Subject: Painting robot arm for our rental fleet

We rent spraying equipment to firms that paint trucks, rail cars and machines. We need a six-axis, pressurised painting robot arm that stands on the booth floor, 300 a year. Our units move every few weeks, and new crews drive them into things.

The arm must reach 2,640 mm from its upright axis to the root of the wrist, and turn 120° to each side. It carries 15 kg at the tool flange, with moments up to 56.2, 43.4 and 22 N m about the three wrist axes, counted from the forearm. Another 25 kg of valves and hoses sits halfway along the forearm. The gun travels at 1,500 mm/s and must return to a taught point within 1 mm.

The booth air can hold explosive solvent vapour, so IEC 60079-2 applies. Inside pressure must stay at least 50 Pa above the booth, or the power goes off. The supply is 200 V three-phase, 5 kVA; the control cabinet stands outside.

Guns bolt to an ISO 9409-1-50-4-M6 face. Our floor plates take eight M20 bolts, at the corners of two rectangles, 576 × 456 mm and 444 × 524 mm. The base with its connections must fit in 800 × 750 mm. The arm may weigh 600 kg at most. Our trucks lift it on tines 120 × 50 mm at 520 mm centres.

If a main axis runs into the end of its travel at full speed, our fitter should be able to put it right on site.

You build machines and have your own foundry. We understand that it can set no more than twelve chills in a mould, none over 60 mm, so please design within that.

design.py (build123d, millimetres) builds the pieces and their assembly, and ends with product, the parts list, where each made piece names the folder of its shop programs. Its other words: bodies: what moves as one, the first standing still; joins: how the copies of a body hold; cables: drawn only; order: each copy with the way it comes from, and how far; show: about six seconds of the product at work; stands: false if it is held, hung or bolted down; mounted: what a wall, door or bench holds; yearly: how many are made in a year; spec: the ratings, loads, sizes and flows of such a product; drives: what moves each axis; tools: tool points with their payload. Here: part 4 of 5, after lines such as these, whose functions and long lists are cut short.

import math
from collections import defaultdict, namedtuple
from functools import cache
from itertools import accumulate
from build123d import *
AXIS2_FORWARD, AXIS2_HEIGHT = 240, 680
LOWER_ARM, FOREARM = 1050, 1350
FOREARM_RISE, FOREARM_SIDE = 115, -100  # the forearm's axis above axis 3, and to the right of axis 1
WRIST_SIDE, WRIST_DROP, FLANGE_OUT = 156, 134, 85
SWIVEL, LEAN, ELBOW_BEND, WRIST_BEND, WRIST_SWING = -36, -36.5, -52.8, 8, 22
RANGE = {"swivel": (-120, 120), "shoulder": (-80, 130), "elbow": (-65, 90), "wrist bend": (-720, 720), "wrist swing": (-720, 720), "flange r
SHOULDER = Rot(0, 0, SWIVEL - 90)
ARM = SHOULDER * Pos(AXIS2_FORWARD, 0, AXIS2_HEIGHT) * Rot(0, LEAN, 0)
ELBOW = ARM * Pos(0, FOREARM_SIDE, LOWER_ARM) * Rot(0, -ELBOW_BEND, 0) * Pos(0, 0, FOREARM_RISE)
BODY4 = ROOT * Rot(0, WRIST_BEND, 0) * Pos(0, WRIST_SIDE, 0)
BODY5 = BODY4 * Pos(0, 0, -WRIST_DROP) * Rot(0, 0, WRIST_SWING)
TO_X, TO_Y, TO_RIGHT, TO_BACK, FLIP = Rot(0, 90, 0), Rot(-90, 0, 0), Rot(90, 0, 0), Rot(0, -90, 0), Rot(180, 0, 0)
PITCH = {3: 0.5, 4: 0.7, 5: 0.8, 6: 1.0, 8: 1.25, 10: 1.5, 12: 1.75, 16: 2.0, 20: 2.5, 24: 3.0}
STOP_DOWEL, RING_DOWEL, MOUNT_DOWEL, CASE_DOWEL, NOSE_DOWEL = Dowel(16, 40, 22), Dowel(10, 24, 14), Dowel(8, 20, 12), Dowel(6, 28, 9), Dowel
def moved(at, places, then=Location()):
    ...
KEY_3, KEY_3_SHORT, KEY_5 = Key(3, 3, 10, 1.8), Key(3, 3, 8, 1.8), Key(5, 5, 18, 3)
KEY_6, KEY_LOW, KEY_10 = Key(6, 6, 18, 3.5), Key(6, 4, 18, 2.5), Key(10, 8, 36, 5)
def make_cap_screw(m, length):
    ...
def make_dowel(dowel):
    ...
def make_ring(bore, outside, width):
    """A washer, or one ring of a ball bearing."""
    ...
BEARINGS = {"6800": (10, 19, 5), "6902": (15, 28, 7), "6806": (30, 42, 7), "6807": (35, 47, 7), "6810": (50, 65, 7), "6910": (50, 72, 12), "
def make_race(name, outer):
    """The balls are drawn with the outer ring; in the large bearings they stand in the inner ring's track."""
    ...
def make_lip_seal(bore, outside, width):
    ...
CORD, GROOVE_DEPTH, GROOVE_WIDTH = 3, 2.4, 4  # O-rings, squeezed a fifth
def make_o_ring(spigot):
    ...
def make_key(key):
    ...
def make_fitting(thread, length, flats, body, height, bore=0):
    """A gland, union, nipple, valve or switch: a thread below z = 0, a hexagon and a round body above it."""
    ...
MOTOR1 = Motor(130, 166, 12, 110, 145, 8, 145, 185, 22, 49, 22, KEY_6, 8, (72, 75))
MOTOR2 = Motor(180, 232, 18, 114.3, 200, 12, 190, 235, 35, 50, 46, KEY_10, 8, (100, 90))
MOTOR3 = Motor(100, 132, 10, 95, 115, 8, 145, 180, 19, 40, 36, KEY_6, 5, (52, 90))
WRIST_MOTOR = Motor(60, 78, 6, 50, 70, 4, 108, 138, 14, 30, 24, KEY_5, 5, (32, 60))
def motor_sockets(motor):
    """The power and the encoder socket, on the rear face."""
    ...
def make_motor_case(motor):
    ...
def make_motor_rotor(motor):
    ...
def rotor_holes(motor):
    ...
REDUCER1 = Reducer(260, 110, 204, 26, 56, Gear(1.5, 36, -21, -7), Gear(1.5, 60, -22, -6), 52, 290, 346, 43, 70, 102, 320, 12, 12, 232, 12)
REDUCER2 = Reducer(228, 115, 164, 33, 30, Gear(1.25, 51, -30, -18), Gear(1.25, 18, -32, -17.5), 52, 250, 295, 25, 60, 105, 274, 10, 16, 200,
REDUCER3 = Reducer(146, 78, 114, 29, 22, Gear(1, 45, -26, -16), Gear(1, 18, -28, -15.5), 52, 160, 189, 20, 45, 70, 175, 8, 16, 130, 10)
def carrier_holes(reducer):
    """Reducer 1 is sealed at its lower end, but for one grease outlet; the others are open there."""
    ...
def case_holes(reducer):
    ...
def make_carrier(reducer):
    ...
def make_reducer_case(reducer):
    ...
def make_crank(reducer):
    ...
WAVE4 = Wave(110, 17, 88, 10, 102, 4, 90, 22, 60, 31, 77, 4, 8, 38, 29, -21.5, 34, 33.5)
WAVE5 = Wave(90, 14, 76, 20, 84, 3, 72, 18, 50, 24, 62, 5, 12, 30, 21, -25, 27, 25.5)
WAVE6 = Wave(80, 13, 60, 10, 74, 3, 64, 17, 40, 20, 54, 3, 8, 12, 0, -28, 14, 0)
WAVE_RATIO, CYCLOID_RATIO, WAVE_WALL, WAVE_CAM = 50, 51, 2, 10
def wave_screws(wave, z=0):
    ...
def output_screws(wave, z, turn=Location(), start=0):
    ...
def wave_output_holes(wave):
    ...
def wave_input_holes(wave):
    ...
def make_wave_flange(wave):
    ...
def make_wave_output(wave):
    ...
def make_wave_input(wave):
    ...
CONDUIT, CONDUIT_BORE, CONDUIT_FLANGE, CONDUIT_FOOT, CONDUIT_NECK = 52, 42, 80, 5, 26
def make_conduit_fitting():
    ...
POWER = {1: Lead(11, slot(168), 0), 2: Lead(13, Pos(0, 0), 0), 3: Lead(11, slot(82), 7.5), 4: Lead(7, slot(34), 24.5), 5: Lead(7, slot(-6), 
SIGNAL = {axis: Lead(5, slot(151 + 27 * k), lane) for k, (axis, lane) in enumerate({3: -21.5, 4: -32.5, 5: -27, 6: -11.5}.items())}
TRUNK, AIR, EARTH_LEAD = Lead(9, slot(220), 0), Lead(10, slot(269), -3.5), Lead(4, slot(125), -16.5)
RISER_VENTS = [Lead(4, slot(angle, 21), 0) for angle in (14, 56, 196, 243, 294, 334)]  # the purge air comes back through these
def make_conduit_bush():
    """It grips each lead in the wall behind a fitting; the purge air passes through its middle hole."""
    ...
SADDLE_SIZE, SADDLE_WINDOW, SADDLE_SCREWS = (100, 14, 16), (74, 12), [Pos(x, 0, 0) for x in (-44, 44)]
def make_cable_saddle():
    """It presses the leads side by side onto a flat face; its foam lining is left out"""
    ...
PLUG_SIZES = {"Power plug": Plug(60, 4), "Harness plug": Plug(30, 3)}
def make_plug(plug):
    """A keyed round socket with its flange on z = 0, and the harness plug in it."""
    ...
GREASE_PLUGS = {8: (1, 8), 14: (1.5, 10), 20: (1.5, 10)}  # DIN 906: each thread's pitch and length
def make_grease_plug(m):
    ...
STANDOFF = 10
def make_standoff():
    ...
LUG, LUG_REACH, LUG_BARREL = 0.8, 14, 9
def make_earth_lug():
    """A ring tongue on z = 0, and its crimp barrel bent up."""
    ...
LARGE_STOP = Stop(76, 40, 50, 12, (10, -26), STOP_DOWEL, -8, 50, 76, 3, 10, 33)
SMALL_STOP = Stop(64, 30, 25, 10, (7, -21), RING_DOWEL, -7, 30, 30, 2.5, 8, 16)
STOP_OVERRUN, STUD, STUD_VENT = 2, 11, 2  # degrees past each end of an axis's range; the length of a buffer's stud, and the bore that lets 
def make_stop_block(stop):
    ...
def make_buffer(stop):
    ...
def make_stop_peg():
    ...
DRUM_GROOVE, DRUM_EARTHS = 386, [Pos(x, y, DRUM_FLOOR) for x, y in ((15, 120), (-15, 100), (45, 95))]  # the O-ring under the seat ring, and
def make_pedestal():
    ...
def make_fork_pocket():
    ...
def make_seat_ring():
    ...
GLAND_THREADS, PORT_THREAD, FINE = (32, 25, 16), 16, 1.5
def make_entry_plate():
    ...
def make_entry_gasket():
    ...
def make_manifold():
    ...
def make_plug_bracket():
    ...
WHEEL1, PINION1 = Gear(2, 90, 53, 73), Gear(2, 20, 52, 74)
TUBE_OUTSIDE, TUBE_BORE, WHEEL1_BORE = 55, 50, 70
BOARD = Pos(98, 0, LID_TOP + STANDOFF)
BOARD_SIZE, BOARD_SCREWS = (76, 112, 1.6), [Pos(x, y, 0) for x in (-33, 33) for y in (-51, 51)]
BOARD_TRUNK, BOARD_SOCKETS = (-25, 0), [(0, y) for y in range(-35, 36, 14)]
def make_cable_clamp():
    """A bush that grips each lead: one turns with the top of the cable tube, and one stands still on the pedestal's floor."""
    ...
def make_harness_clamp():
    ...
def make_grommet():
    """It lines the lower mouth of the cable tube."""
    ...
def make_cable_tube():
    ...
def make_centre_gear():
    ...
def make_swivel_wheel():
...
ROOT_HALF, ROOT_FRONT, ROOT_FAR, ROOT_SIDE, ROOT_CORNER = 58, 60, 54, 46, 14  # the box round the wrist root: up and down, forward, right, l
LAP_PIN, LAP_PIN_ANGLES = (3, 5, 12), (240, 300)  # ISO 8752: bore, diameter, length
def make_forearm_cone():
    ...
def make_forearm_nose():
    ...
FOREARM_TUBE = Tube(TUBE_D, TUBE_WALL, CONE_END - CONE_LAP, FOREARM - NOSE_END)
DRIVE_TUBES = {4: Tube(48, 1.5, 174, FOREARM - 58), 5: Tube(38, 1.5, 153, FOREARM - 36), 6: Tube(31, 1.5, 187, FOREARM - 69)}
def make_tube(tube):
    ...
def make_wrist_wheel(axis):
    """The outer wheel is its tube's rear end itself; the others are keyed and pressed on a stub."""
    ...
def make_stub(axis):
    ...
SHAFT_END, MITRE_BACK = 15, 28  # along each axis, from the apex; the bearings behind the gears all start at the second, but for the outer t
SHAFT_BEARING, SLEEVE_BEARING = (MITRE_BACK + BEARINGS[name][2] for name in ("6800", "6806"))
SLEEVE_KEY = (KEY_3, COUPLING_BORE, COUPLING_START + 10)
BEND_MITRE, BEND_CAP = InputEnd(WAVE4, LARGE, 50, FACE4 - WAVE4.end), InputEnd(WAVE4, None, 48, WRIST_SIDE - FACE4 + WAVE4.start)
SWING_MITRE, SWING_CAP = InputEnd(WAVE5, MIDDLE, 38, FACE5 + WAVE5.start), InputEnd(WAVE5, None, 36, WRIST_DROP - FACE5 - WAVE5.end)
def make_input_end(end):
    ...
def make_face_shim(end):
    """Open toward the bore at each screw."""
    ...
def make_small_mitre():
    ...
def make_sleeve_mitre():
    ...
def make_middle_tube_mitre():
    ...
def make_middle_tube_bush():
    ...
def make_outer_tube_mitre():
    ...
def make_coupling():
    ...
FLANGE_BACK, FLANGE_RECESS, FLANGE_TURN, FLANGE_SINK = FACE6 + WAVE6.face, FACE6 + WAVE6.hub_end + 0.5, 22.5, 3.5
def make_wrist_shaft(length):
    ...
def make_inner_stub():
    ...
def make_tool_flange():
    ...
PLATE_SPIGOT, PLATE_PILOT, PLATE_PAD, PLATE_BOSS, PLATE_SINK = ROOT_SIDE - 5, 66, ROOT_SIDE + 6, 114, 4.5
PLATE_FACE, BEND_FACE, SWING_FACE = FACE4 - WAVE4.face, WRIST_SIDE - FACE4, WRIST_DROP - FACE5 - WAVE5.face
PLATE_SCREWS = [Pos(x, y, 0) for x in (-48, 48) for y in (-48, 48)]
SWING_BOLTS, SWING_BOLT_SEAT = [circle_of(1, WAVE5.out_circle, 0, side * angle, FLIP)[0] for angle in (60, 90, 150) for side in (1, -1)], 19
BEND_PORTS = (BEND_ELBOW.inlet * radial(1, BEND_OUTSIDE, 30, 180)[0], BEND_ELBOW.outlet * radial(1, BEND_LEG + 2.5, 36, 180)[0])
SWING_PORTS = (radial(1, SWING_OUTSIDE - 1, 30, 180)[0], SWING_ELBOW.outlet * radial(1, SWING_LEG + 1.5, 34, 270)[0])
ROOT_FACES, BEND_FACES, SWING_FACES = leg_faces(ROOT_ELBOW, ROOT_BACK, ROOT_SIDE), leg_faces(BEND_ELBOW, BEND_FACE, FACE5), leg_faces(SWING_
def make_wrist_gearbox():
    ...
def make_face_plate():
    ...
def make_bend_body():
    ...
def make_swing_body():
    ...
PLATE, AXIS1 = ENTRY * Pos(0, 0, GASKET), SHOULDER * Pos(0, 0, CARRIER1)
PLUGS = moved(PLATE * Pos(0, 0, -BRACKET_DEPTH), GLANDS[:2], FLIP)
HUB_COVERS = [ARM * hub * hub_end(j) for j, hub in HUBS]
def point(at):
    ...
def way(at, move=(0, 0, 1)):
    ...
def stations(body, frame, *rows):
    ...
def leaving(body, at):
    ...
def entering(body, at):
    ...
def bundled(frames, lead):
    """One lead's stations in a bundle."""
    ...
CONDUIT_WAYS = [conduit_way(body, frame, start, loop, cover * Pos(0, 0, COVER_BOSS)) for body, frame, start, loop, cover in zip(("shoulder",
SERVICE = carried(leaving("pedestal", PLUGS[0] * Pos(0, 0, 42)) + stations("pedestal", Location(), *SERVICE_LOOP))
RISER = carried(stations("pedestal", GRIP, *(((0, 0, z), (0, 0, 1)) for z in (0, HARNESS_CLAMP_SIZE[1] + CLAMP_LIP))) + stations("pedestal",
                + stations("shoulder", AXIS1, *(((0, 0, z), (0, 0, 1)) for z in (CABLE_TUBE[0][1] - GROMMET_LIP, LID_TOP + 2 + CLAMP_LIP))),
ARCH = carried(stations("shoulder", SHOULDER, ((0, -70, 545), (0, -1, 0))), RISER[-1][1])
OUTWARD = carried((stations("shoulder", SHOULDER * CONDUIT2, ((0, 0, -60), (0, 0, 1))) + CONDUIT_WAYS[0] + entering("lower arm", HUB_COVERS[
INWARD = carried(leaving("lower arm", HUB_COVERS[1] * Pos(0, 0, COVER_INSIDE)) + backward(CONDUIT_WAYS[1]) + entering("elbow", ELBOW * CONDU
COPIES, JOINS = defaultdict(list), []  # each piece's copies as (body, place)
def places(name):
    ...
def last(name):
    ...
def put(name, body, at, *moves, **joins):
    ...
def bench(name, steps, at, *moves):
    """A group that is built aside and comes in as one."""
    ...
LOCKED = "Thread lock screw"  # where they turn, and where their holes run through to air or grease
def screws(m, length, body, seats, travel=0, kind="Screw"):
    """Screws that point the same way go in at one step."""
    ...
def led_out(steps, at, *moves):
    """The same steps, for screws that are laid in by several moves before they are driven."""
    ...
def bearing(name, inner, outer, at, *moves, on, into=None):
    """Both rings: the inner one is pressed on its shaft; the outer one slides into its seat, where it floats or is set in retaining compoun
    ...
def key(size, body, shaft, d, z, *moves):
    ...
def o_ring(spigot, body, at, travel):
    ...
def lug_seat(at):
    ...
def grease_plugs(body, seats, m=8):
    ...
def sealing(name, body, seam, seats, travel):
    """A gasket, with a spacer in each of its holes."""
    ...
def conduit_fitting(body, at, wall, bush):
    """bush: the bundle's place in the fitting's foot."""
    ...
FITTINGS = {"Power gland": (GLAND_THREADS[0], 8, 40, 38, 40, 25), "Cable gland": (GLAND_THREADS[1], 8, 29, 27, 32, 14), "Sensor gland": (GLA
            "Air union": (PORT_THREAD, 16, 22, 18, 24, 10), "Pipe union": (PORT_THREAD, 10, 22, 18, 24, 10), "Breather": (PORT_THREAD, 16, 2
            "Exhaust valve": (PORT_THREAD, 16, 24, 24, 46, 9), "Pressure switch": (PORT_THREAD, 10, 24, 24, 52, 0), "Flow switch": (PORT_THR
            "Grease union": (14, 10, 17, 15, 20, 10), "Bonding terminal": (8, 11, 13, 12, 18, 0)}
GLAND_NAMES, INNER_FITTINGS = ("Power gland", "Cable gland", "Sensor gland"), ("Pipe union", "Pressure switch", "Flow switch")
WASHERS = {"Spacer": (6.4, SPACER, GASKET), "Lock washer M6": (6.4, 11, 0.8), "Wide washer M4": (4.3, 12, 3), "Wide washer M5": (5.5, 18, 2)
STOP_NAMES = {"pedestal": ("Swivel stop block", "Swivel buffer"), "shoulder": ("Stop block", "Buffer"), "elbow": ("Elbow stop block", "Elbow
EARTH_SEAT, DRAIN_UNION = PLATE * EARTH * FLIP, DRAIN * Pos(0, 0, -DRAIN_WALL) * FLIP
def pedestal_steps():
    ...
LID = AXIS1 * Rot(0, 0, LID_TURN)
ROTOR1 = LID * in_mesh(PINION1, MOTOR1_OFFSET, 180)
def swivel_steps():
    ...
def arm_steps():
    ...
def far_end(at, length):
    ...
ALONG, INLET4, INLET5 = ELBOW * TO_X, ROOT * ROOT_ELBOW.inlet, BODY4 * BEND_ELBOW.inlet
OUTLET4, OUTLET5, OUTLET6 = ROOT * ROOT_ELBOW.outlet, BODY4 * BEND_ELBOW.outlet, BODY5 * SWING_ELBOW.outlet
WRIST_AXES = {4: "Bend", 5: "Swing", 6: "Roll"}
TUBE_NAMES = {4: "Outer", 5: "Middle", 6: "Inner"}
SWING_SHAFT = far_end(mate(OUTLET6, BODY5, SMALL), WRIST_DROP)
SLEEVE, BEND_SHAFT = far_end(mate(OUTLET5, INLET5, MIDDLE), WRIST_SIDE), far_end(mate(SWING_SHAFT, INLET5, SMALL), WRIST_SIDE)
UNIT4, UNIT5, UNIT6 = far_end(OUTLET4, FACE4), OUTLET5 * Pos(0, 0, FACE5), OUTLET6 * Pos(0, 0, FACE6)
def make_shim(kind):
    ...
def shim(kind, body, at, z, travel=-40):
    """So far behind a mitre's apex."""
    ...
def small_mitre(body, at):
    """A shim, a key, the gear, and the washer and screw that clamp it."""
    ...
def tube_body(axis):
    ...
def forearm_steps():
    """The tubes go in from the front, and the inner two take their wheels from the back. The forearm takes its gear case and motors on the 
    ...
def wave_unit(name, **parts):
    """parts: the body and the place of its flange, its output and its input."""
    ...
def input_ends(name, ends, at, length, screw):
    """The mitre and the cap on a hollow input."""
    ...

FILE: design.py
def shaft_steps(name, within, at, length, seat):
    """A wrist shaft goes through its sleeve, and takes a bearing and a mitre at each end. The first bearing locates it, and the second floats."""
    body = name.lower()
    steps = put(name, body, at, -length) + shim("6800", within, at, SHAFT_BEARING)
    for end, into in ((at, seat), (far_end(at, length), None)):
        steps += bearing("6800", body, within, end * Pos(0, 0, MITRE_BACK), -40, on=name, into=into) + small_mitre(body, end)
    return steps


def flange_screws(wave, length, body, at):
    return screws(wave.screw, length, body, moved(at, wave_screws(wave, wave.thick)), 50, LOCKED)


def bend_steps():
    b, flange = "bend body", BODY4 * BEND_FACES[0]
    steps = wave_unit("Bend", flange=(b, flange), output=("elbow", UNIT4), input=("bend input", UNIT4)) + input_ends("Bend", (BEND_MITRE, BEND_CAP), OUTLET4, WRIST_SIDE, 10)
    steps += put("Sleeve coupling", "sleeve", SLEEVE, 100)
    for end, seat in zip((SLEEVE, far_end(SLEEVE, WRIST_SIDE)), ("Bend mitre", "Bend bearing cap")):
        gear = put("Sleeve mitre", "sleeve", end) + bearing("6806", "sleeve", "bend input", end * Pos(0, 0, MITRE_BACK), 60, on="Sleeve mitre", into=seat) + key(SLEEVE_KEY[0], "sleeve", end, *SLEEVE_KEY[1:])
        steps += shim("6806", "bend input", end, SLEEVE_BEARING) + bench(last("Sleeve mitre"), gear, end, -70)
    steps += shaft_steps("Bend shaft", "sleeve", BEND_SHAFT, WRIST_SIDE, "Sleeve mitre-1")
    steps += put("Bend body", b, BODY4, (0, 40, 0), (0, 40, 0)) + flange_screws(WAVE4, 25, b, flange) + grease_plugs(b, moved(BODY4, BEND_PORTS))
    steps += put("Gearbox face plate", "elbow", OUTLET4, -50) + screws(WAVE4.out_screw, 12, "elbow", moved(OUTLET4, output_screws(WAVE4, ROOT_SIDE + PLATE_SINK, FLIP)), 50, LOCKED)
    steps = bench("bend", steps, OUTLET4, 50)
    for seat in PLATE_SCREWS:
        steps += led_out(screws(6, 20, "elbow", [OUTLET4 * Pos(0, 0, PLATE_PAD) * seat]), OUTLET4, (0, 0, 30), tuple(seat.position * 2))
    return steps


def swing_steps():
    b = "swing body"
    unit = wave_unit("Swing", flange=("bend body", UNIT5), output=(b, far_end(BODY5, SWING_FACE + WAVE5.face)), input=("swing input", UNIT5))
    unit += input_ends("Swing", (SWING_MITRE, SWING_CAP), OUTLET5, WRIST_DROP, 20) + shaft_steps("Swing shaft", "swing input", SWING_SHAFT, WRIST_DROP, "Swing mitre")
    steps = bench("swing reducer", unit, OUTLET5, 70) + flange_screws(WAVE5, 20, "bend body", UNIT5)
    return steps + put("Swing body", b, BODY5, -60) + screws(WAVE5.out_screw, 40, b, moved(BODY5 * Pos(0, 0, SWING_BOLT_SEAT), SWING_BOLTS), 110, LOCKED) + grease_plugs(b, moved(BODY5, SWING_PORTS))


def roll_steps():
    unit = wave_unit("Roll", flange=("swing body", UNIT6), output=("flange", UNIT6 * Rot(0, 0, FLANGE_TURN)), input=("roll input", UNIT6)) + small_mitre("roll input", OUTLET6)
    steps = bench("roll reducer", unit, OUTLET6, 60) + flange_screws(WAVE6, 20, "swing body", UNIT6)
    return steps + put("Tool flange", "flange", OUTLET6, 30) + screws(WAVE6.out_screw, 14, "flange", moved(OUTLET6, output_screws(WAVE6, FLANGE_OUT - FLANGE_SINK, start=FLANGE_TURN)), kind=LOCKED)


def cover_steps():
    steps = conduit_fitting("shoulder", SHOULDER * CONDUIT2, "Shoulder housing", OUTWARD[0][1]) + conduit_fitting("elbow", ELBOW * CONDUIT3, "Elbow housing", INWARD[-1][1])
    for name, (j, hub), at, (_, bush) in zip(("Shoulder", "Elbow"), HUBS, HUB_COVERS, (OUTWARD[-1], INWARD[0])):
        saddle = ARM * hub * cap_saddle(j)
        steps += put("Cable saddle", "lower arm", saddle, 60) + screws(4, 20, "lower arm", moved(saddle * Pos(0, 0, SADDLE_SIZE[2]), SADDLE_SCREWS), 60, LOCKED)
        cover = put(f"{name} hub cover", "lower arm", at) + o_ring(j.hub_bore, "lower arm", at * Pos(0, 0, 0.5 - COVER_SPIGOT / 2), -20) + grease_plugs("lower arm", [at * hub_cover_port(j)], 20)
        steps += bench(f"{name.lower()} hub cover", cover, at, 30) + screws(4, 16, "lower arm", moved(at, hub_cover_screws(j, COVER_RIM)))
        steps += conduit_fitting("lower arm", at * Pos(0, 0, COVER_BOSS), f"{name} hub cover", bush)
    for name, seam, m, seats in (("Shoulder", SHOULDER * SHOULDER_SEAM, 6, shoulder_cover_screws()), ("Elbow", ELBOW * ELBOW_SEAM, 5, elbow_cover_screws())):
        b = name.lower()
        steps += sealing(name, b, seam, seats, 150) + put(f"{name} cover", b, on_gasket(seam), 150) + screws(m, 20, b, moved(on_gasket(seam) * Pos(0, 0, COVER_FLANGE), seats))
    return steps + screws(5, 8, "shoulder", moved(SHOULDER, COVER_BLANKS), kind=LOCKED)


ORDER = pedestal_steps() + swivel_steps() + arm_steps() + forearm_steps() + bend_steps() + swing_steps() + roll_steps() + cover_steps()

# ---------------------------------------------------------------- cables
PLUG_HEIGHT = 8  # of the board's sockets
LANES = ((230, 20, -440, 0.17), (450, 36, -397, 0.18), (700, 36, -354, 0.17), (900, 14, -323, 0.08))  # along the arm, forward, across, slope
APPROACHES = {1: (-0.5, 1, 0), 2: (1, 0, 0), 3: (1, 0, 0), 4: (0, 1, 0), 5: (0, 0.3, -1), 6: (0, 1, -0.5)}  # the way each motor's cables come
# The drain hose hangs loose, so that it follows reducer 1's carrier round.
DRAIN_HOSE = (((-8, -80, 188), (0.85, -0.3, -0.2)), ((80, -122, 176), (0.3, -1, -0.1)), ((44, -176, 158), (-1, 0, -0.25)), ((0, -174, 110), (0, 0, -1)))


def on_cap(k, lead, along):
    """A lead that lies on the grease cap of axis 2 (0) or 3 (1), so far up the arm from that axis."""
    j, hub = HUBS[k]
    face = (hub * cap_face(j)).position
    return stations("lower arm", ARM, ((lead.lane, face.Y - lead.d / 2 - 0.5, face.Z + along), (0, 0, 1)))


def hub_bend(k, lead):
    """How far along the arm a lead has turned from the cover's bush onto the cap, and into its lane."""
    x, y, _ = lead.slot.position
    return min(cap_room(HUBS[k][0]) - lead.d / 2 - y + abs(lead.lane - x) / 3, CAP_SADDLE)


def into_arm(lead):
    return bundled(OUTWARD, lead) + on_cap(0, lead, hub_bend(0, lead))


def up_arm(lead):
    run = stations("lower arm", ARM, *(((x + lead.lane, y, z), (0, slope, 1)) for z, x, y, slope in LANES))
    return run + on_cap(1, lead, -cap_wall(JOINT3) / 2) + on_cap(1, lead, -hub_bend(1, lead)) + bundled(INWARD, lead)


def to_elbow(lead):
    return into_arm(lead) + on_cap(0, lead, cap_wall(JOINT2) / 2) + up_arm(lead)


def motor_end(axis, socket):
    """The last bend of a cable, into a motor's power (0) or encoder (1) socket."""
    name, k, motor = (("Swivel", 0, MOTOR1), ("Shoulder", 0, MOTOR2), ("Elbow", 0, MOTOR3))[axis - 1] if axis < 4 else ("Wrist", axis - 4, WRIST_MOTOR)
    body, seat = COPIES[f"{name} motor stator"][k]
    at, r = seat * motor_sockets(motor)[socket], 3.1 * POWER[axis].d
    heading = Vector(way(SHOULDER if axis < 3 else ELBOW, APPROACHES[axis])).normalized()
    before = stations(body, ELBOW, ((-92, -62, -8), (-0.2, 0, -1)), ((-100, -10, -132 + 34 * socket), (0.2, 1, 0))) if axis == 3 else []
    return before + [(body, (at * Pos(0, 0, r)).position - heading * r, heading)] + entering(body, at)


def cable(d, finish, run):
    return {"d": d, "finish": finish, "through": [[body, [round(v, 2) for v in at], [round(v, 4) for v in heading]] for body, at, heading in run]}


def barrels(at, seats):
    return [lug_seat(at * seat) * Pos(LUG_REACH, 0, LUG_BARREL) for seat in seats]


def earth_runs():
    """From the power plug to the pedestal, from there to the entry plate, and from link to link. Each end has a lug and a screw of its own."""
    (plate,), drum, shoulder = barrels(EARTH_SEAT, [Location()]), barrels(Location(), DRUM_EARTHS), barrels(SHOULDER * AXIS2, mount_earths(JOINT2))
    arm, (elbow,) = barrels(ARM * HUB2, arm_earths(JOINT2)), barrels(ELBOW * AXIS3, mount_earths(JOINT3))
    return [
        bundled(SERVICE[:-1], EARTH_LEAD) + entering("pedestal", drum[0]),
        leaving("pedestal", plate) + stations("pedestal", PLUGS[0], ((36, -48, 0), (0, 0, 1))) + bundled(SERVICE[2:-1], RISER_VENTS[0]) + entering("pedestal", drum[1]),
        leaving("pedestal", drum[2]) + bundled(RISER, EARTH_LEAD) + stations("shoulder", SHOULDER, ((60, -110, 680), (0.4, -1, 0.5))) + entering("shoulder", shoulder[0]),
        leaving("shoulder", shoulder[1]) + stations("shoulder", SHOULDER, ((60, -175, 620), (-0.4, 0, -1))) + into_arm(EARTH_LEAD) + stations("lower arm", ARM, ((-40, -452, 116), (-0.5, 0, 1))) + entering("lower arm", arm[0]),
        leaving("lower arm", arm[1]) + stations("lower arm", ARM, ((36, -438, 160), (-0.7, 0, 1))) + up_arm(EARTH_LEAD)
        + stations("elbow", ELBOW, ((-100, -80, 6), (0, 0, -1)), ((-98, -76, -46), (0, 0.3, -1)), ((-90, -48, -76), (0.3, 0, -1))) + entering("elbow", elbow),
    ]


def fitting_top(name, k=0):
    return places(name)[k] * Pos(0, 0, FITTINGS[name][4])


def cables():
    trunk, *sockets = (LID * BOARD * Pos(*at, BOARD_SIZE[2] + PLUG_HEIGHT) for at in (BOARD_TRUNK, *BOARD_SOCKETS))
    runs = [cable(CONDUIT, "black plastic", run) for run in CONDUIT_WAYS]
    runs += [cable(FITTINGS[name][5], finish, entering("pedestal", fitting_top(name)) + leaving("pedestal", plug * Pos(0, 0, -16))) for name, finish, plug in zip(GLAND_NAMES, ("orange plastic", "grey plastic"), PLUGS)]
    runs += [cable(lead.d, "orange plastic", bundled(SERVICE + RISER, lead) + (bundled(ARCH, lead) + to_elbow(lead) if axis > 2 else []) + motor_end(axis, 0)) for axis, lead in POWER.items()]
    runs.append(cable(TRUNK.d, "grey plastic", leaving("pedestal", PLUGS[1] * Pos(0, 0, 42)) + bundled(SERVICE[2:] + RISER, TRUNK) + stations("shoulder", SHOULDER, ((23, -35, 512), (0.39, -0.85, 0.17))) + entering("shoulder", trunk)))
    for axis, at in enumerate(sockets, 1):
        run = stations("shoulder", SHOULDER, ((36, -150, 530), (-0.4, -1, 0))) + to_elbow(SIGNAL[axis]) if axis > 2 else []
        runs.append(cable(5, "grey plastic", leaving("shoulder", at) + run + motor_end(axis, 1)))
    runs.append(cable(FITTINGS["Grease union"][5], "black rubber", leaving("shoulder", fitting_top("Grease union", 1)) + stations("pedestal", Location(), *DRAIN_HOSE) + entering("pedestal", fitting_top("Grease union"))))
    runs.append(cable(AIR.d, "white plastic", leaving("pedestal", fitting_top("Pipe union")) + stations("pedestal", Location(), ((-14, 142, 178), (0.1, -1, -0.35)))
                      + bundled(SERVICE[2:] + RISER + ARCH, AIR) + to_elbow(AIR) + stations("elbow", ELBOW, ((-40, -62, 60), (1, 0, 0)))))
    for name, side in (("Pressure switch", 1), ("Flow switch", -1)):
        gland, switch = fitting_top("Sensor gland") * Pos(2.2 * side, 0, 0), fitting_top(name) * Pos(-7, 0, 0)
        start = entering("pedestal", gland) + entering("pedestal", gland * Pos(0, 0, -116))
        runs.append(cable(4, "blue plastic", start + [("pedestal", (start[1][1] + switch.position) / 2 + start[1][2] * 28, Vector(way(PLATE, (0.4, -1, 0))).normalized())] + entering("pedestal", switch)))
    return runs + [cable(EARTH_LEAD.d, "green plastic", run) for run in earth_runs()]


if __name__ == "__main__":
    assembly = Compound(children=[
        *[at * make_pedestal() for at in places("Pedestal")],  # Pedestal
        *[at * make_ring(*WASHERS["Lock washer M6"]) for at in places("Lock washer M6")],  # Lock washer M6
        *[at * make_earth_lug() for at in places("Earth lug")],  # Earth lug
        *[at * make_grease_plug(14) for at in places("Grease plug M14")],  # Grease plug M14
        *[at * make_fitting(*FITTINGS["Grease union"]) for at in places("Grease union")],  # Grease union
        *[at * make_fitting(*FITTINGS["Bonding terminal"]) for at in places("Bonding terminal")],  # Bonding terminal
        *[at * make_harness_clamp() for at in places("Harness clamp")],  # Harness clamp
        *[at * make_cable_clamp() for at in places("Cable clamp")],  # Cable clamp
        *[at * make_fork_pocket() for at in places("Fork pocket")],  # Fork pocket
        *[at * make_entry_gasket() for at in places("Entry gasket")],  # Entry gasket
        *[at * make_ring(*WASHERS["Spacer"]) for at in places("Spacer")],  # Spacer
        *[at * make_entry_plate() for at in places("Entry plate")],  # Entry plate
        *[at * make_manifold() for at in places("Air manifold")],  # Air manifold
        *[at * make_fitting(*FITTINGS["Air union"]) for at in places("Air union")],  # Air union
        *[at * make_fitting(*FITTINGS["Breather"]) for at in places("Breather")],  # Breather
        *[at * make_fitting(*FITTINGS["Exhaust valve"]) for at in places("Exhaust valve")],  # Exhaust valve
        *[at * make_fitting(*FITTINGS["Pipe union"]) for at in places("Pipe union")],  # Pipe union
        *[at * make_fitting(*FITTINGS["Pressure switch"]) for at in places("Pressure switch")],  # Pressure switch
        *[at * make_fitting(*FITTINGS["Flow switch"]) for at in places("Flow switch")],  # Flow switch
        *[at * make_fitting(*FITTINGS["Power gland"]) for at in places("Power gland")],  # Power gland
        *[at * make_fitting(*FITTINGS["Cable gland"]) for at in places("Cable gland")],  # Cable gland
        *[at * make_fitting(*FITTINGS["Sensor gland"]) for at in places("Sensor gland")],  # Sensor gland
        *[at * make_plug_bracket() for at in places("Plug bracket")],  # Plug bracket
        *[at * make_plug(PLUG_SIZES["Power plug"]) for at in places("Power plug")],  # Power plug
        *[at * make_plug(PLUG_SIZES["Harness plug"]) for at in places("Harness plug")],  # Harness plug
        *[at * make_seat_ring() for at in places("Seat ring")],  # Seat ring
        *[at * make_stop_block(LARGE_STOP) for at in places("Swivel stop block")],  # Swivel stop block
        *[at * make_buffer(LARGE_STOP) for at in places("Swivel buffer")],  # Swivel buffer
        *[at * make_stop_block(LARGE_STOP) for at in places("Stop block")],  # Stop block
        *[at * make_buffer(LARGE_STOP) for at in places("Buffer")],  # Buffer
        *[at * make_crank(REDUCER1) for at in places("Swivel reducer crank")],  # Swivel reducer crank
        *[at * make_carrier(REDUCER1) for at in places("Swivel reducer carrier")],  # Swivel reducer carrier
        *[at * make_reducer_case(REDUCER1) for at in places("Swivel reducer case")],  # Swivel reducer case
        *[at * make_cable_tube() for at in places("Cable tube")],  # Cable tube
        *[at * make_grommet() for at in places("Grommet")],  # Grommet
        *[at * make_shoulder_housing() for at in places("Shoulder housing")],  # Shoulder housing
        *[at * make_stop_peg() for at in places("Stop peg")],  # Stop peg
        *[at * make_gear_cup() for at in places("Gear cup")],  # Gear cup
        *[at * make_centre_gear() for at in places("Centre gear")],  # Centre gear
        *[at * make_swivel_wheel() for at in places("Swivel wheel")],  # Swivel wheel
        *[at * make_gear_lid() for at in places("Gear lid")],  # Gear lid
        *[at * make_fitting(*FITTINGS["Grease nipple"]) for at in places("Grease nipple")],  # Grease nipple
        *[at * make_standoff() for at in places("Standoff")],  # Standoff
        *[at * make_grease_plug(8) for at in places("Grease plug M8")],  # Grease plug M8
        *[at * make_encoder_board() for at in places("Encoder board")],  # Encoder board
        *[at * make_motor_case(MOTOR1) for at in places("Swivel motor stator")],  # Swivel motor stator
        *[at * make_motor_rotor(MOTOR1) for at in places("Swivel motor rotor")],  # Swivel motor rotor
        *[at * make_swivel_pinion() for at in places("Swivel pinion")],  # Swivel pinion
        *[at * make_ring(*WASHERS["Wide washer M8"]) for at in places("Wide washer M8")],  # Wide washer M8
        *[at * make_lower_arm() for at in places("Lower arm")],  # Lower arm
        *[at * make_shoulder_mount() for at in places("Shoulder mount")],  # Shoulder mount
        *[at * make_motor_case(MOTOR2) for at in places("Shoulder motor stator")],  # Shoulder motor stator
        *[at * make_motor_rotor(MOTOR2) for at in places("Shoulder motor rotor")],  # Shoulder motor rotor
        *[at * make_shoulder_pinion() for at in places("Shoulder pinion")],  # Shoulder pinion
        *[at * make_crank(REDUCER2) for at in places("Shoulder reducer crank")],  # Shoulder reducer crank
        *[at * make_carrier(REDUCER2) for at in places("Shoulder reducer carrier")],  # Shoulder reducer carrier
        *[at * make_reducer_case(REDUCER2) for at in places("Shoulder reducer case")],  # Shoulder reducer case
        *[at * make_elbow_housing() for at in places("Elbow housing")],  # Elbow housing
        *[at * make_elbow_mount() for at in places("Elbow mount")],  # Elbow mount
        *[at * make_motor_case(MOTOR3) for at in places("Elbow motor stator")],  # Elbow motor stator
        *[at * make_motor_rotor(MOTOR3) for at in places("Elbow motor rotor")],  # Elbow motor rotor
        *[at * make_elbow_pinion() for at in places("Elbow pinion")],  # Elbow pinion
        *[at * make_crank(REDUCER3) for at in places("Elbow reducer crank")],  # Elbow reducer crank
        *[at * make_carrier(REDUCER3) for at in places("Elbow reducer carrier")],  # Elbow reducer carrier
        *[at * make_reducer_case(REDUCER3) for at in places("Elbow reducer case")],  # Elbow reducer case
        *[at * make_stop_block(SMALL_STOP) for at in places("Elbow stop block")],  # Elbow stop block
        *[at * make_buffer(SMALL_STOP) for at in places("Elbow buffer")],  # Elbow buffer
        *[at * make_ring(*CARRIER_WASHER) for at in places("Washer M10")],  # Washer M10
        *[at * make_grease_cap(JOINT2) for at in places("Shoulder grease cap")],  # Shoulder grease cap
        *[at * make_grease_cap(JOINT3) for at in places("Elbow grease cap")],  # Elbow grease cap
        *[at * make_gear_case() for at in places("Gear case")],  # Gear case
        *[at * make_tube(FOREARM_TUBE) for at in places("Forearm tube")],  # Forearm tube
        *[at * make_forearm_cone() for at in places("Forearm cone")],  # Forearm cone
        *[at * make_forearm_nose() for at in places("Forearm nose")],  # Forearm nose
        *[at * make_ring(*LAP_PIN) for at in places("Spring pin")],  # Spring pin
        *[at * make_wrist_wheel(4) for at in places("Outer wheel")],  # Outer wheel
        *[at * make_outer_tube_mitre() for at in places("Outer tube mitre")],  # Outer tube mitre
        *[at * make_tube(DRIVE_TUBES[4]) for at in places("Outer tube")],  # Outer tube
        *[at * make_middle_tube_mitre() for at in places("Middle tube mitre")],  # Middle tube mitre
        *[at * make_middle_tube_bush() for at in places("Middle tube bush")],  # Middle tube bush
        *[at * make_stub(5) for at in places("Middle rear stub")],  # Middle rear stub
        *[at * make_tube(DRIVE_TUBES[5]) for at in places("Middle tube")],  # Middle tube
        *[at * make_wrist_wheel(5) for at in places("Middle wheel")],  # Middle wheel
        *[at * make_stub(6) for at in places("Inner rear stub")],  # Inner rear stub
        *[at * make_wrist_wheel(6) for at in places("Inner wheel")],  # Inner wheel
        *[at * make_inner_stub() for at in places("Inner front stub")],  # Inner front stub
        *[at * make_tube(DRIVE_TUBES[6]) for at in places("Inner tube")],  # Inner tube
        *[at * make_small_mitre() for at in places("Small mitre")],  # Small mitre
        *[at * make_ring(*WASHERS["Wide washer M4"]) for at in places("Wide washer M4")],  # Wide washer M4
        *[at * make_wrist_gearbox() for at in places("Wrist gearbox")],  # Wrist gearbox
        *[at * make_wave_flange(WAVE4) for at in places("Bend reducer flange")],  # Bend reducer flange
        *[at * make_wave_output(WAVE4) for at in places("Bend reducer output")],  # Bend reducer output
        *[at * make_wave_input(WAVE4) for at in places("Bend reducer input")],  # Bend reducer input
        *[at * make_input_end(BEND_MITRE) for at in places("Bend mitre")],  # Bend mitre
        *[at * make_face_shim(BEND_MITRE) for at in places("Bend shim")],  # Bend shim
        *[at * make_input_end(BEND_CAP) for at in places("Bend bearing cap")],  # Bend bearing cap
        *[at * make_coupling() for at in places("Sleeve coupling")],  # Sleeve coupling
        *[at * make_sleeve_mitre() for at in places("Sleeve mitre")],  # Sleeve mitre
        *[at * make_wrist_shaft(WRIST_SIDE) for at in places("Bend shaft")],  # Bend shaft
        *[at * make_bend_body() for at in places("Bend body")],  # Bend body
        *[at * make_face_plate() for at in places("Gearbox face plate")],  # Gearbox face plate
        *[at * make_wave_flange(WAVE5) for at in places("Swing reducer flange")],  # Swing reducer flange
        *[at * make_wave_output(WAVE5) for at in places("Swing reducer output")],  # Swing reducer output
        *[at * make_wave_input(WAVE5) for at in places("Swing reducer input")],  # Swing reducer input
        *[at * make_input_end(SWING_MITRE) for at in places("Swing mitre")],  # Swing mitre
        *[at * make_face_shim(SWING_MITRE) for at in places("Swing shim")],  # Swing shim
        *[at * make_input_end(SWING_CAP) for at in places("Swing bearing cap")],  # Swing bearing cap

        *[at * make_wrist_shaft(WRIST_DROP) for at in places("Swing shaft")],  # Swing shaft
        *[at * make_swing_body() for at in places("Swing body")],  # Swing body
        *[at * make_wave_flange(WAVE6) for at in places("Roll reducer flange")],  # Roll reducer flange
        *[at * make_wave_output(WAVE6) for at in places("Roll reducer output")],  # Roll reducer output
        *[at * make_wave_input(WAVE6) for at in places("Roll reducer input")],  # Roll reducer input
        *[at * make_tool_flange() for at in places("Tool flange")],  # Tool flange
        *[at * make_motor_case(WRIST_MOTOR) for at in places("Wrist motor stator")],  # Wrist motor stator
        *[at * make_motor_rotor(WRIST_MOTOR) for at in places("Wrist motor rotor")],  # Wrist motor rotor
        *[at * make_wrist_pinion(4) for at in places("Bend pinion")],  # Bend pinion
        *[at * make_ring(*WASHERS["Wide washer M5"]) for at in places("Wide washer M5")],  # Wide washer M5
        *[at * make_wrist_pinion(5) for at in places("Swing pinion")],  # Swing pinion
        *[at * make_wrist_pinion(6) for at in places("Roll pinion")],  # Roll pinion
        *[at * make_conduit_bush() for at in places("Conduit bush")],  # Conduit bush
        *[at * make_conduit_fitting() for at in places("Conduit fitting")],  # Conduit fitting
        *[at * make_cable_saddle() for at in places("Cable saddle")],  # Cable saddle
        *[at * make_grease_plug(20) for at in places("Grease plug M20")],  # Grease plug M20
        *[at * make_shoulder_hub_cover() for at in places("Shoulder hub cover")],  # Shoulder hub cover
        *[at * make_elbow_hub_cover() for at in places("Elbow hub cover")],  # Elbow hub cover
        *[at * make_shoulder_gasket() for at in places("Shoulder gasket")],  # Shoulder gasket
        *[at * make_shoulder_cover() for at in places("Shoulder cover")],  # Shoulder cover
        *[at * make_elbow_gasket() for at in places("Elbow gasket")],  # Elbow gasket
        *[at * make_elbow_cover() for at in places("Elbow cover")],  # Elbow cover
        *[at * make_shim("mitre") for at in places("Shim 10x12.5x0.5")],  # Shim 10x12.5x0.5
        *[at * make_shim("6800") for at in places("Shim 16x19x1")],  # Shim 16x19x1
        *[at * make_shim("6806") for at in places("Shim 39x42x0.5")],  # Shim 39x42x0.5
        *[at * make_shim("6910") for at in places("Shim 66x72x0.5")],  # Shim 66x72x0.5
        *[at * make_race("6800", False) for at in places("Bearing 6800 inner")],  # Bearing 6800 inner
        *[at * make_race("6800", True) for at in places("Bearing 6800 outer")],  # Bearing 6800 outer
        *[at * make_race("6806", False) for at in places("Bearing 6806 inner")],  # Bearing 6806 inner
        *[at * make_race("6806", True) for at in places("Bearing 6806 outer")],  # Bearing 6806 outer
        *[at * make_race("6807", False) for at in places("Bearing 6807 inner")],  # Bearing 6807 inner
        *[at * make_race("6807", True) for at in places("Bearing 6807 outer")],  # Bearing 6807 outer
        *[at * make_race("6810", False) for at in places("Bearing 6810 inner")],  # Bearing 6810 inner
        *[at * make_race("6810", True) for at in places("Bearing 6810 outer")],  # Bearing 6810 outer
        *[at * make_race("6813", False) for at in places("Bearing 6813 inner")],  # Bearing 6813 inner
        *[at * make_race("6813", True) for at in places("Bearing 6813 outer")],  # Bearing 6813 outer
        *[at * make_race("6902", False) for at in places("Bearing 6902 inner")],  # Bearing 6902 inner
        *[at * make_race("6902", True) for at in places("Bearing 6902 outer")],  # Bearing 6902 outer
        *[at * make_race("6910", False) for at in places("Bearing 6910 inner")],  # Bearing 6910 inner
        *[at * make_race("6910", True) for at in places("Bearing 6910 outer")],  # Bearing 6910 outer
        *[at * make_lip_seal(*JOINT3.seal) for at in places("Lip seal 160x180x10")],  # Lip seal 160x180x10
        *[at * make_lip_seal(*JOINT2.seal) for at in places("Lip seal 250x280x15")],  # Lip seal 250x280x15
        *[at * make_lip_seal(*SEAL1) for at in places("Lip seal 290x320x15")],  # Lip seal 290x320x15
        *[at * make_o_ring(JOINT3.spigot) for at in places("O-ring 151x3")],  # O-ring 151x3
        *[at * make_o_ring(CASE_BORE) for at in places("O-ring 161x3")],  # O-ring 161x3
        *[at * make_o_ring(JOINT3.hub_bore) for at in places("O-ring 187x3")],  # O-ring 187x3
        *[at * make_o_ring(JOINT2.spigot) for at in places("O-ring 255x3")],  # O-ring 255x3
        *[at * make_o_ring(JOINT2.hub_bore) for at in places("O-ring 289x3")],  # O-ring 289x3
        *[at * make_o_ring(DRUM_GROOVE + 2 * GROOVE_DEPTH) for at in places("O-ring 386x3")],  # O-ring 386x3
        *[at * make_key(KEY_3_SHORT) for at in places("Key 3x3x8")],  # Key 3x3x8
        *[at * make_key(KEY_3) for at in places("Key 3x3x10")],  # Key 3x3x10
        *[at * make_key(KEY_5) for at in places("Key 5x5x18")],  # Key 5x5x18
        *[at * make_key(KEY_LOW) for at in places("Key 6x4x18")],  # Key 6x4x18
        *[at * make_key(KEY_6) for at in places("Key 6x6x18")],  # Key 6x6x18
        *[at * make_key(KEY_10) for at in places("Key 10x8x36")],  # Key 10x8x36
        *[at * make_dowel(NOSE_DOWEL) for at in places("Dowel 6x16")],  # Dowel 6x16
        *[at * make_dowel(CASE_DOWEL) for at in places("Dowel 6x28")],  # Dowel 6x28
        *[at * make_dowel(MOUNT_DOWEL) for at in places("Dowel 8x20")],  # Dowel 8x20
        *[at * make_dowel(RING_DOWEL) for at in places("Dowel 10x24")],  # Dowel 10x24
        *[at * make_dowel(STOP_DOWEL) for at in places("Dowel 16x40")],  # Dowel 16x40
        *[at * make_cap_screw(3, 10) for at in places("Thread lock screw M3x10")],  # Thread lock screw M3x10
        *[at * make_cap_screw(3, 14) for at in places("Thread lock screw M3x14")],  # Thread lock screw M3x14
        *[at * make_cap_screw(3, 20) for at in places("Thread lock screw M3x20")],  # Thread lock screw M3x20
        *[at * make_cap_screw(4, 12) for at in places("Thread lock screw M4x12")],  # Thread lock screw M4x12
        *[at * make_cap_screw(4, 20) for at in places("Thread lock screw M4x20")],  # Thread lock screw M4x20
        *[at * make_cap_screw(4, 25) for at in places("Thread lock screw M4x25")],  # Thread lock screw M4x25
        *[at * make_cap_screw(5, 8) for at in places("Thread lock screw M5x8")],  # Thread lock screw M5x8
        *[at * make_cap_screw(5, 16) for at in places("Thread lock screw M5x16")],  # Thread lock screw M5x16
        *[at * make_cap_screw(5, 40) for at in places("Thread lock screw M5x40")],  # Thread lock screw M5x40
        *[at * make_cap_screw(5, 45) for at in places("Thread lock screw M5x45")],  # Thread lock screw M5x45
        *[at * make_cap_screw(6, 8) for at in places("Thread lock earth screw M6x8")],  # Thread lock earth screw M6x8
        *[at * make_cap_screw(6, 10) for at in places("Thread lock earth screw M6x10")],  # Thread lock earth screw M6x10
        *[at * make_cap_screw(6, 10) for at in places("Thread lock screw M6x10")],  # Thread lock screw M6x10
        *[at * make_cap_screw(8, 16) for at in places("Thread lock screw M8x16")],  # Thread lock screw M8x16
        *[at * make_cap_screw(8, 50) for at in places("Thread lock screw M8x50")],  # Thread lock screw M8x50
        *[at * make_cap_screw(8, 55) for at in places("Thread lock screw M8x55")],  # Thread lock screw M8x55
        *[at * make_cap_screw(10, 50) for at in places("Thread lock screw M10x50")],  # Thread lock screw M10x50
        *[at * make_cap_screw(12, 50) for at in places("Thread lock screw M12x50")],  # Thread lock screw M12x50
        *[at * make_cap_screw(3, 6) for at in places("Screw M3x6")],  # Screw M3x6
        *[at * make_cap_screw(4, 8) for at in places("Screw M4x8")],  # Screw M4x8
        *[at * make_cap_screw(4, 12) for at in places("Screw M4x12")],  # Screw M4x12
        *[at * make_cap_screw(4, 16) for at in places("Screw M4x16")],  # Screw M4x16
        *[at * make_cap_screw(5, 16) for at in places("Screw M5x16")],  # Screw M5x16
        *[at * make_cap_screw(5, 20) for at in places("Screw M5x20")],  # Screw M5x20
        *[at * make_cap_screw(6, 16) for at in places("Screw M6x16")],  # Screw M6x16
        *[at * make_cap_screw(6, 20) for at in places("Screw M6x20")],  # Screw M6x20
        *[at * make_cap_screw(6, 25) for at in places("Screw M6x25")],  # Screw M6x25
        *[at * make_cap_screw(6, 70) for at in places("Screw M6x70")],  # Screw M6x70
        *[at * make_cap_screw(8, 25) for at in places("Screw M8x25")],  # Screw M8x25
        *[at * make_cap_screw(8, 35) for at in places("Screw M8x35")],  # Screw M8x35
        *[at * make_cap_screw(8, 40) for at in places("Screw M8x40")],  # Screw M8x40
        *[at * make_cap_screw(10, 45) for at in places("Screw M10x45")],  # Screw M10x45
        *[at * make_cap_screw(10, 50) for at in places("Screw M10x50")],  # Screw M10x50
        *[at * make_cap_screw(12, 25) for at in places("Screw M12x25")],  # Screw M12x25
        *[at * make_cap_screw(12, 35) for at in places("Screw M12x35")],  # Screw M12x35
        *[at * make_cap_screw(12, 40) for at in places("Screw M12x40")],  # Screw M12x40
        *[at * make_cap_screw(12, 55) for at in places("Screw M12x55")],  # Screw M12x55
        *[at * make_cap_screw(12, 70) for at in places("Screw M12x70")],  # Screw M12x70
    ])


# ---------------------------------------------------------------- the product
WHITE, BLACK, BRIGHT, BLACKENED = "white paint", "black paint", "steel", "blackened steel"
IRON, CAST_ALLOY, BAR_ALLOY, GEAR_STEEL, SHAFT_STEEL, TUBE_STEEL, SHEET_STEEL = "ductile iron", "aluminium A356", "aluminium 6061-T6", "case-hardening steel 16MnCr5", "steel C45", "structural steel S355", "mild steel S235"
MADE = {
    (IRON, BLACK): ["Pedestal", "Seat ring"],
    (TUBE_STEEL, BLACK): ["Fork pocket"],
    (SHEET_STEEL, BLACK): ["Entry plate", "Plug bracket"],
    (CAST_ALLOY, WHITE): ["Shoulder housing", "Shoulder cover", "Lower arm", "Elbow housing", "Elbow cover", "Wrist gearbox", "Bend body", "Swing body"],
    (BAR_ALLOY, WHITE): ["Elbow mount", "Shoulder hub cover", "Elbow hub cover", "Gear case", "Forearm cone", "Forearm tube", "Forearm nose", "Gearbox face plate"],
    (BAR_ALLOY, "aluminium"): ["Air manifold", "Cable tube", "Gear cup", "Gear lid", "Bend bearing cap", "Swing bearing cap"],
    (SHAFT_STEEL, WHITE): ["Shoulder mount", "Stop block", "Elbow stop block"],
    ("alloy steel 42CrMo4", WHITE): ["Stop peg"],
    (SHAFT_STEEL, BLACKENED): ["Tool flange", "Shoulder grease cap", "Elbow grease cap"],
    (SHAFT_STEEL, BRIGHT): ["Sleeve coupling", "Bend shaft", "Swing shaft", "Middle rear stub", "Inner rear stub", "Inner front stub", "Middle tube bush"],
    ("steel DC01", BRIGHT): ["Bend shim", "Swing shim"],
    (GEAR_STEEL, BRIGHT): ["Centre gear", "Swivel wheel", *(f"{name} pinion" for name in ("Swivel", "Shoulder", "Elbow", *WRIST_AXES.values())), *(f"{name} wheel" for name in TUBE_NAMES.values())],
    ("wear steel 450 HB", BRIGHT): ["Outer tube mitre", "Middle tube mitre", "Sleeve mitre", "Small mitre", "Bend mitre", "Swing mitre"],  # quenched and tempered as sold
    ("foam", "white rubber"): ["Entry gasket", "Shoulder gasket", "Elbow gasket"],  # closed-cell polyethylene
    ("FR4", "green plastic"): ["Encoder board"],
}


def thread(at, d, length, male=False, pitch=None):
    return {"male": male, "d": d, "pitch": pitch or PITCH[d], "from": point(at), "to": point(at * Pos(0, 0, -length))}


def threads(holes):
    return [thread(h.at, h.tap, h.thread, pitch=h.pitch) for h in holes if h.tap]


def unit(name, grams, finish=BRIGHT, material="steel", **more):
    return {"bought": name, "finish": finish, "material": material, "grams": grams, **more}


def pieces():
    table = {name: {"folder": name.lower().replace(" ", "_"), "material": material, "finish": finish} for (material, finish), names in MADE.items() for name in names}
    for name, reducer, size, grams in (("Swivel", REDUCER1, "hollow, 1,960 N m", (29000, 20000, 490)), ("Shoulder", REDUCER2, "3,100 N m", (23500, 17500, 500)), ("Elbow", REDUCER3, "1,000 N m", (5900, 4800, 160))):
        sold = f"two-stage cycloidal reducer, {size}, with main bearings{' and grease seal' * (reducer is REDUCER1)}"
        table[f"{name} reducer carrier"] = unit(sold, grams[0], threads=threads(carrier_holes(reducer)))
        table[f"{name} reducer case"] = unit(sold, grams[1], BLACKENED, threads=threads(case_holes(reducer)))
        table[f"{name} reducer crank"] = unit(sold, grams[2])
    for name, motor, size, grams in (("Swivel", MOTOR1, "2 kW 9.55 N m, to 4,000 rpm", (6600, 2400)), ("Shoulder", MOTOR2, "4 kW 19.1 N m, to 4,000 rpm", (14000, 6000)), ("Elbow", MOTOR3, "2 kW 6.37 N m, to 5,000 rpm", (4400, 1600)), ("Wrist", WRIST_MOTOR, "600 W 1.91 N m, to 6,000 rpm", (1350, 450))):
        sold = f"AC servomotor 200 V {size}, {motor.square} mm flange, short shaft with seal, 24 V brake, batteryless multi-turn absolute encoder and thermal protector"
        table[f"{name} motor stator"] = unit(sold, grams[0], BLACK, "aluminium")
        table[f"{name} motor rotor"] = unit(sold, grams[1], threads=threads(rotor_holes(motor)))
    for name, wave, kind, grams, finish in (("Bend", WAVE4, f"strain wave reducer {WAVE_RATIO}:1, size 25, hollow, 72 N m, 127 at peak", (880, 800, 340), BLACKENED),
                                            ("Swing", WAVE5, f"cycloidal reducer {CYCLOID_RATIO}:1, hollow, 75 N m, 150 at peak", (880, 370, 230), BLACKENED),
                                            ("Roll", WAVE6, f"strain wave reducer {WAVE_RATIO}:1, size 17, input shaft, 34 N m, 44 at peak", (440, 300, 150), WHITE)):
        sold = f"{kind}, sealed unit with crossed roller bearing"
        table[f"{name} reducer flange"] = unit(sold, grams[0], finish)
        table[f"{name} reducer output"] = unit(sold, grams[1], BLACKENED, threads=threads(wave_output_holes(wave)))
        table[f"{name} reducer input"] = unit(sold, grams[2], threads=threads(wave_input_holes(wave)))
    for axis, tube in DRIVE_TUBES.items():
        grams = round(math.pi * (tube.d - tube.wall) * tube.wall * (tube.end - tube.start) * 0.0016)
        table[f"{TUBE_NAMES[axis]} tube"] = unit(f"high-modulus carbon fibre tube {tube.d}x{tube.wall}, 200 GPa lengthwise, straight within 0.3, cut to length", grams, "black plastic", "carbon fibre")
    for name, sold, grams in (("Power gland", "Ex e cable gland M32x1.5 for 18 to 25 mm, brass", 140), ("Cable gland", "Ex e cable gland M25x1.5, brass", 70), ("Sensor gland", "Ex i cable gland M16x1.5 with a two-hole insert, brass", 30),
                              ("Air union", "push-in union M16x1.5 for 10 mm pipe, long thread", 45), ("Pipe union", "push-in union M16x1.5 for 10 mm pipe", 40),
                              ("Breather", "sintered breather M16x1.5", 30), ("Exhaust valve", "purge exhaust and relief valve M16x1.5 with spark arrestor", 130),
                              ("Pressure switch", "intrinsically safe pressure switch 50 Pa, M16x1.5", 110), ("Flow switch", "intrinsically safe in-line air flow switch 100 l/min, M16x1.5", 100),
                              ("Grease nipple", "grease nipple DIN 71412 M6", 4), ("Grease union", "swivelling push-in union M14x1.5, taper thread, for 10 mm hose", 30), ("Bonding terminal", "outside earth terminal M8 for 4 to 16 mm2", 25)):
        d, length = FITTINGS[name][:2]
        table[name] = unit(sold, grams, "nickel", "brass", threads=[thread(Location(), d, length, True, FINE if d > 8 else None)])
    table["Power plug"] = unit("keyed circular connector pair, flange socket and plug, 600 V, 13 contacts 73 A and 36 contacts 22 A", 420, "nickel", "aluminium")
    table["Harness plug"] = unit("keyed circular connector pair, flange socket and plug, 19 contacts, 50 V 5 A", 110, "nickel", "aluminium")
    table["Cable saddle"] = unit("flat cable saddle {}x{}, foam lined".format(*SADDLE_WINDOW), 12, "black plastic", "PA6")
    table["Spring pin"] = unit("spring pin ISO 8752 {1}x{2}".format(*LAP_PIN), 1.2, material="stainless spring steel 301")
    table["Washer M10"] = {"bought": "ISO7089 M10"}
    for m, (pitch, length) in GREASE_PLUGS.items():
        table[f"Grease plug M{m}"] = unit(f"screw plug DIN 906 M{m}x{pitch}", round(m * m * length / 200), threads=[thread(Location(), m, length, True, pitch)])
    table["Spacer"] = unit("spacer ring {}x{}x{}".format(*WASHERS["Spacer"]), 0.7)
    table["Conduit fitting"] = unit(f"swivelling flange fitting for {CONDUIT} mm antistatic conduit, with its flange seal", 60, "black plastic", "PA6")
    table["Standoff"] = unit(f"hexagon standoff M3x{STANDOFF}, male and female", 2, "brass", "brass", threads=[thread(Location(), 3, 6, True), thread(Pos(0, 0, STANDOFF), 3, STANDOFF - 2)])
    table["Earth lug"] = unit("crimp ring lug M6 for 4 mm2 earth wire, angled", 3, "nickel", "copper")
    for name, sold in (("Cable clamp", f"slit multi-hole cable bush {TUBE_BORE}"), ("Conduit bush", f"slit multi-hole cable bush {CONDUIT_BORE}"), ("Grommet", f"edge grommet for a {TUBE_BORE} mm bore")):
        table[name] = {"bought": f"rubber {sold}", "material": "rubber FKM", "finish": "black rubber"}
    table["Harness clamp"] = unit(f"pipe clamp DIN 3015-1, size 6, for {TUBE_BORE} mm", 100, "black plastic", "PA6")
    table["Swivel stop block"] = table["Stop block"] | {"finish": BLACK}
    for (block, buffer), stop, rating, grams, paint in zip(STOP_NAMES.values(), (LARGE_STOP, LARGE_STOP, SMALL_STOP), ("45 kN over 50 mm",) * 2 + ("25 kN over 17 mm",), (115, 115, 25), (BLACK, WHITE, WHITE)):
        table[buffer] = unit(f"crash buffer {stop.buffer}x{stop.cushion}, folding aluminium tube, {rating}, with M{stop.stud} stud", grams, paint, "aluminium", threads=[thread(Location(), stop.stud, STUD, True)])
    table |= {"Lock washer M6": unit("serrated lock washer DIN 6798 A 6.4", 0.4), "Wide washer M4": unit("hardened thick washer 4.3x12x3", 2.3), "Wide washer M5": unit("washer ISO 7094 5.5x18x2", 3.6),
              "Wide washer M8": unit("washer ISO 7093 8.4x24x2", 6)}
    for name in COPIES:
        kind, size = name.split()[0], name.split()[-1]
        if kind == "Dowel":
            table[name] = {"bought": f"ISO2338 {size}"}
        elif kind in ("Screw", "Thread"):
            table[name] = {"bought": f"ISO4762 {size}" + " 12.9" * size.startswith(("M8", "M10", "M12"))} | ({} if size.startswith("M12") else {"finish": "zinc steel"})  # zinc flake
        elif kind == "Shim":
            table[name] = {"bought": f"shim ring {size}", "material": "spring steel", "finish": BRIGHT}
        elif kind == "Key":
            table[name] = {"bought": f"parallel key DIN {'6885-3' if size.startswith('6x4x') else '6885'} A {size}", "material": SHAFT_STEEL, "finish": BRIGHT}
        elif kind == "O-ring":
            table[name] = {"bought": f"ORING {size}", "material": "rubber FKM"}
        elif kind == "Lip":
            table[name] = {"bought": f"rotary lip seal FKM {size}", "material": "rubber FKM", "finish": "black rubber"}
        elif kind == "Bearing":
            number = name.split()[1]
            sizes = "x".join(map(str, BEARINGS[number]))
            sold = f"BEARING {number}" if BEARINGS[number][0] <= 25 else f"sealed thin-section ball bearing {number} {sizes}"
            table[name] = {"bought": sold, "material": "bearing steel 100Cr6", "finish": BRIGHT}
    return table


def bodies():
    table = defaultdict(list, pedestal=[])
    for name, copies in COPIES.items():
        for k, (body, at) in enumerate(copies, 1):
            table[body].append(f"{name}-{k}")
    return dict(table)


def hinge(name, on, moves, at):
    """About a place's z."""
    joint = {"name": name, "type": "hinge", "on": on, "moves": moves, "at": point(at), "axis": way(at)}
    return joint | ({"range": [round(end - POSE[name], 1) for end in RANGE[name]]} if name in RANGE else {})


def couple(follows, drive, ratio, between, **more):
    return {"follows": follows, "drive": drive, "ratio": ratio, "between": between, **more}


def spur_ratio(axis):
    return WHEELS[axis].teeth / PINIONS[axis].teeth


def gearing():
    """The hinges of the six axes and of all that turns inside, and what each follows."""
    joints = [hinge("swivel", "pedestal", "shoulder", AXIS1), hinge("shoulder", "shoulder", "lower arm", ARM * HUB2), hinge("elbow", "lower arm", "elbow", ARM * HUB3 * FLIP),
              hinge("wrist bend", "elbow", "bend body", OUTLET4), hinge("wrist swing", "bend body", "swing body", BODY5), hinge("flange roll", "swing body", "flange", OUTLET6)]
    couples = []

    def turns(body, on, at, drive, ratio, between, **more):
        joints.append(hinge(body, on, body, at))
        couples.append(couple(body, drive, ratio, between, **more))

    for name, r, on, sense in (("Swivel", REDUCER1, "shoulder", -1), ("Shoulder", REDUCER2, "shoulder", 1), ("Elbow", REDUCER3, "elbow", 1)):
        axis, at = name.lower(), places(f"{name} reducer carrier")[0]
        for k, crank in enumerate(places(f"{name} reducer crank"), 1):
            turns(f"{axis} crank {k}", on, crank, axis, sense * r.pins, [f"{name} reducer crank-{k}", f"{name} reducer {'case' if r is REDUCER2 else 'carrier'}-1"], unit=True)
        body, sun = ("centre gear", "Centre gear-1") if r is REDUCER1 else (f"{axis} rotor", f"{name} pinion-1")
        turns(body, on, at, f"{axis} crank 1", -r.crank.teeth / r.sun.teeth, [sun, f"{name} reducer crank-1"])
    turns("swivel rotor", "shoulder", ROTOR1, "centre gear", -WHEEL1.teeth / PINION1.teeth, ["Swivel pinion-1", "Swivel wheel-1"])
    for name, on, at, drive, ratio, part in (("Bend", "elbow", OUTLET4, "wrist bend", -WAVE_RATIO, "flange"), ("Swing", "bend body", BODY5, "wrist swing", -CYCLOID_RATIO, "output"), ("Roll", "swing body", OUTLET6, "flange roll", WAVE_RATIO + 1, "output")):
        turns(f"{name.lower()} input", on, at, drive, ratio, [f"{name} reducer input-1", f"{name} reducer {part}-1"], unit=True)
    # A drive that passes an axis also turns once with each turn of that axis, a fiftieth of a turn at its own joint, which the controller takes off
    turns("outer tube", "elbow", ALONG, "bend input", 1, ["Outer tube mitre-1", "Bend mitre-1"])
    turns("sleeve", "bend body", SLEEVE, "swing input", -1, ["Sleeve mitre-2", "Swing mitre-1"])
    turns("middle tube", "elbow", ALONG, "sleeve", 1, ["Middle tube mitre-1", "Sleeve mitre-1"])
    turns("swing shaft", "swing body", BODY5, "roll input", -1, ["Small mitre-5", "Small mitre-6"])
    turns("bend shaft", "bend body", SLEEVE, "swing shaft", -1, ["Small mitre-3", "Small mitre-4"])
    turns("inner tube", "elbow", ALONG, "bend shaft", 1, ["Small mitre-1", "Small mitre-2"])
    for axis, name in WRIST_AXES.items():
        turns(f"{name.lower()} rotor", "elbow", ALONG * MOTOR_SEATS[axis] * FLIP, tube_body(axis), -spur_ratio(axis), [f"{name} pinion-1", f"{TUBE_NAMES[axis]} wheel-1"])
    return {"joints": joints, "couples": couples}


def drive(joint, motor, k, torque, ratio, speed, passes=0.85, most=(math.inf, math.inf), **more):
    """A servomotor peaks at three times its rating. passes: the gearing's efficiency. most: the lasting and peak torque that the reducer bears, to which the amplifier is set."""
    rated, peak = (round(min(times * passes * torque * ratio, limit)) for times, limit in zip((1, 3), most))
    return {"joint": joint, "by": [f"{motor} motor stator-{k}", f"{motor} motor rotor-{k}"], "rated": rated, "peak": peak, "speed": speed, "brake": True, **more}


def reduction(reducer):
    return reducer.pins * reducer.crank.teeth / reducer.sun.teeth


def spraying(across, height, fan, seconds):
    """A move that holds the gun square to a wall in front of the robot, its fan turned by an angle."""
    swivel = math.degrees(math.atan2(across, WALL))
    out, up = math.hypot(across, WALL) - AXIS2_FORWARD, height - AXIS2_HEIGHT
    span, link = math.hypot(out, up), math.hypot(FOREARM, FOREARM_RISE)
    lean = math.degrees(math.atan2(out, up) - math.acos((LOWER_ARM**2 + span**2 - link**2) / (2 * LOWER_ARM * span)))
    bend = math.degrees(math.acos((LOWER_ARM**2 + link**2 - span**2) / (2 * LOWER_ARM * link)) - math.atan2(FOREARM_RISE, FOREARM)) - 90
    return {"move": {name: round(angle - POSE[name], 1) for name, angle in zip(POSE, (swivel, lean, bend, bend - lean, -swivel, fan))}, "seconds": seconds}


POSE = dict(zip(RANGE, (SWIVEL, LEAN, ELBOW_BEND, WRIST_BEND, WRIST_SWING, 0)))
WALL, STROKE = 1000, (-1800, -900, -400, 0, 400, 900, 1800)
SPRAY_SPEED = 1500  # mm a second


def stroke(marks, height, fan):
    return [spraying(b, height, fan, round(abs(b - a) / SPRAY_SPEED, 2)) | {"steady": True} for a, b in zip(marks, marks[1:])]


product = {
    "name": "Six-axis painting robot arm",
    "yearly": 300,
    "pieces": pieces(),
    "bodies": bodies(),
    "joins": JOINS,
    **gearing(),
    "drives": [
        drive("swivel", "Swivel", 1, 9.55, reduction(REDUCER1) * WHEEL1.teeth / PINION1.teeth, 160),
        drive("shoulder", "Shoulder", 1, 19.1, reduction(REDUCER2), 160),
        drive("elbow", "Elbow", 1, 6.37, reduction(REDUCER3), 160),
        drive("wrist bend", "Wrist", 1, 1.91, WAVE_RATIO * spur_ratio(4), 450, 0.65, (72, 127)),
        drive("wrist swing", "Wrist", 2, 1.91, CYCLOID_RATIO * spur_ratio(5), 540, 0.65, (75, 120), **{"with": "wrist bend"}),
        drive("flange roll", "Wrist", 3, 1.91, (WAVE_RATIO + 1) * spur_ratio(6), 600, 0.65, (34, 44), **{"with": "wrist swing"}),  # and with wrist bend
    ],
    "tools": [{"on": "Tool flange-1", "at": point(OUTLET6 * Pos(0, 0, FLANGE_OUT)), "payload_kg": 15}],
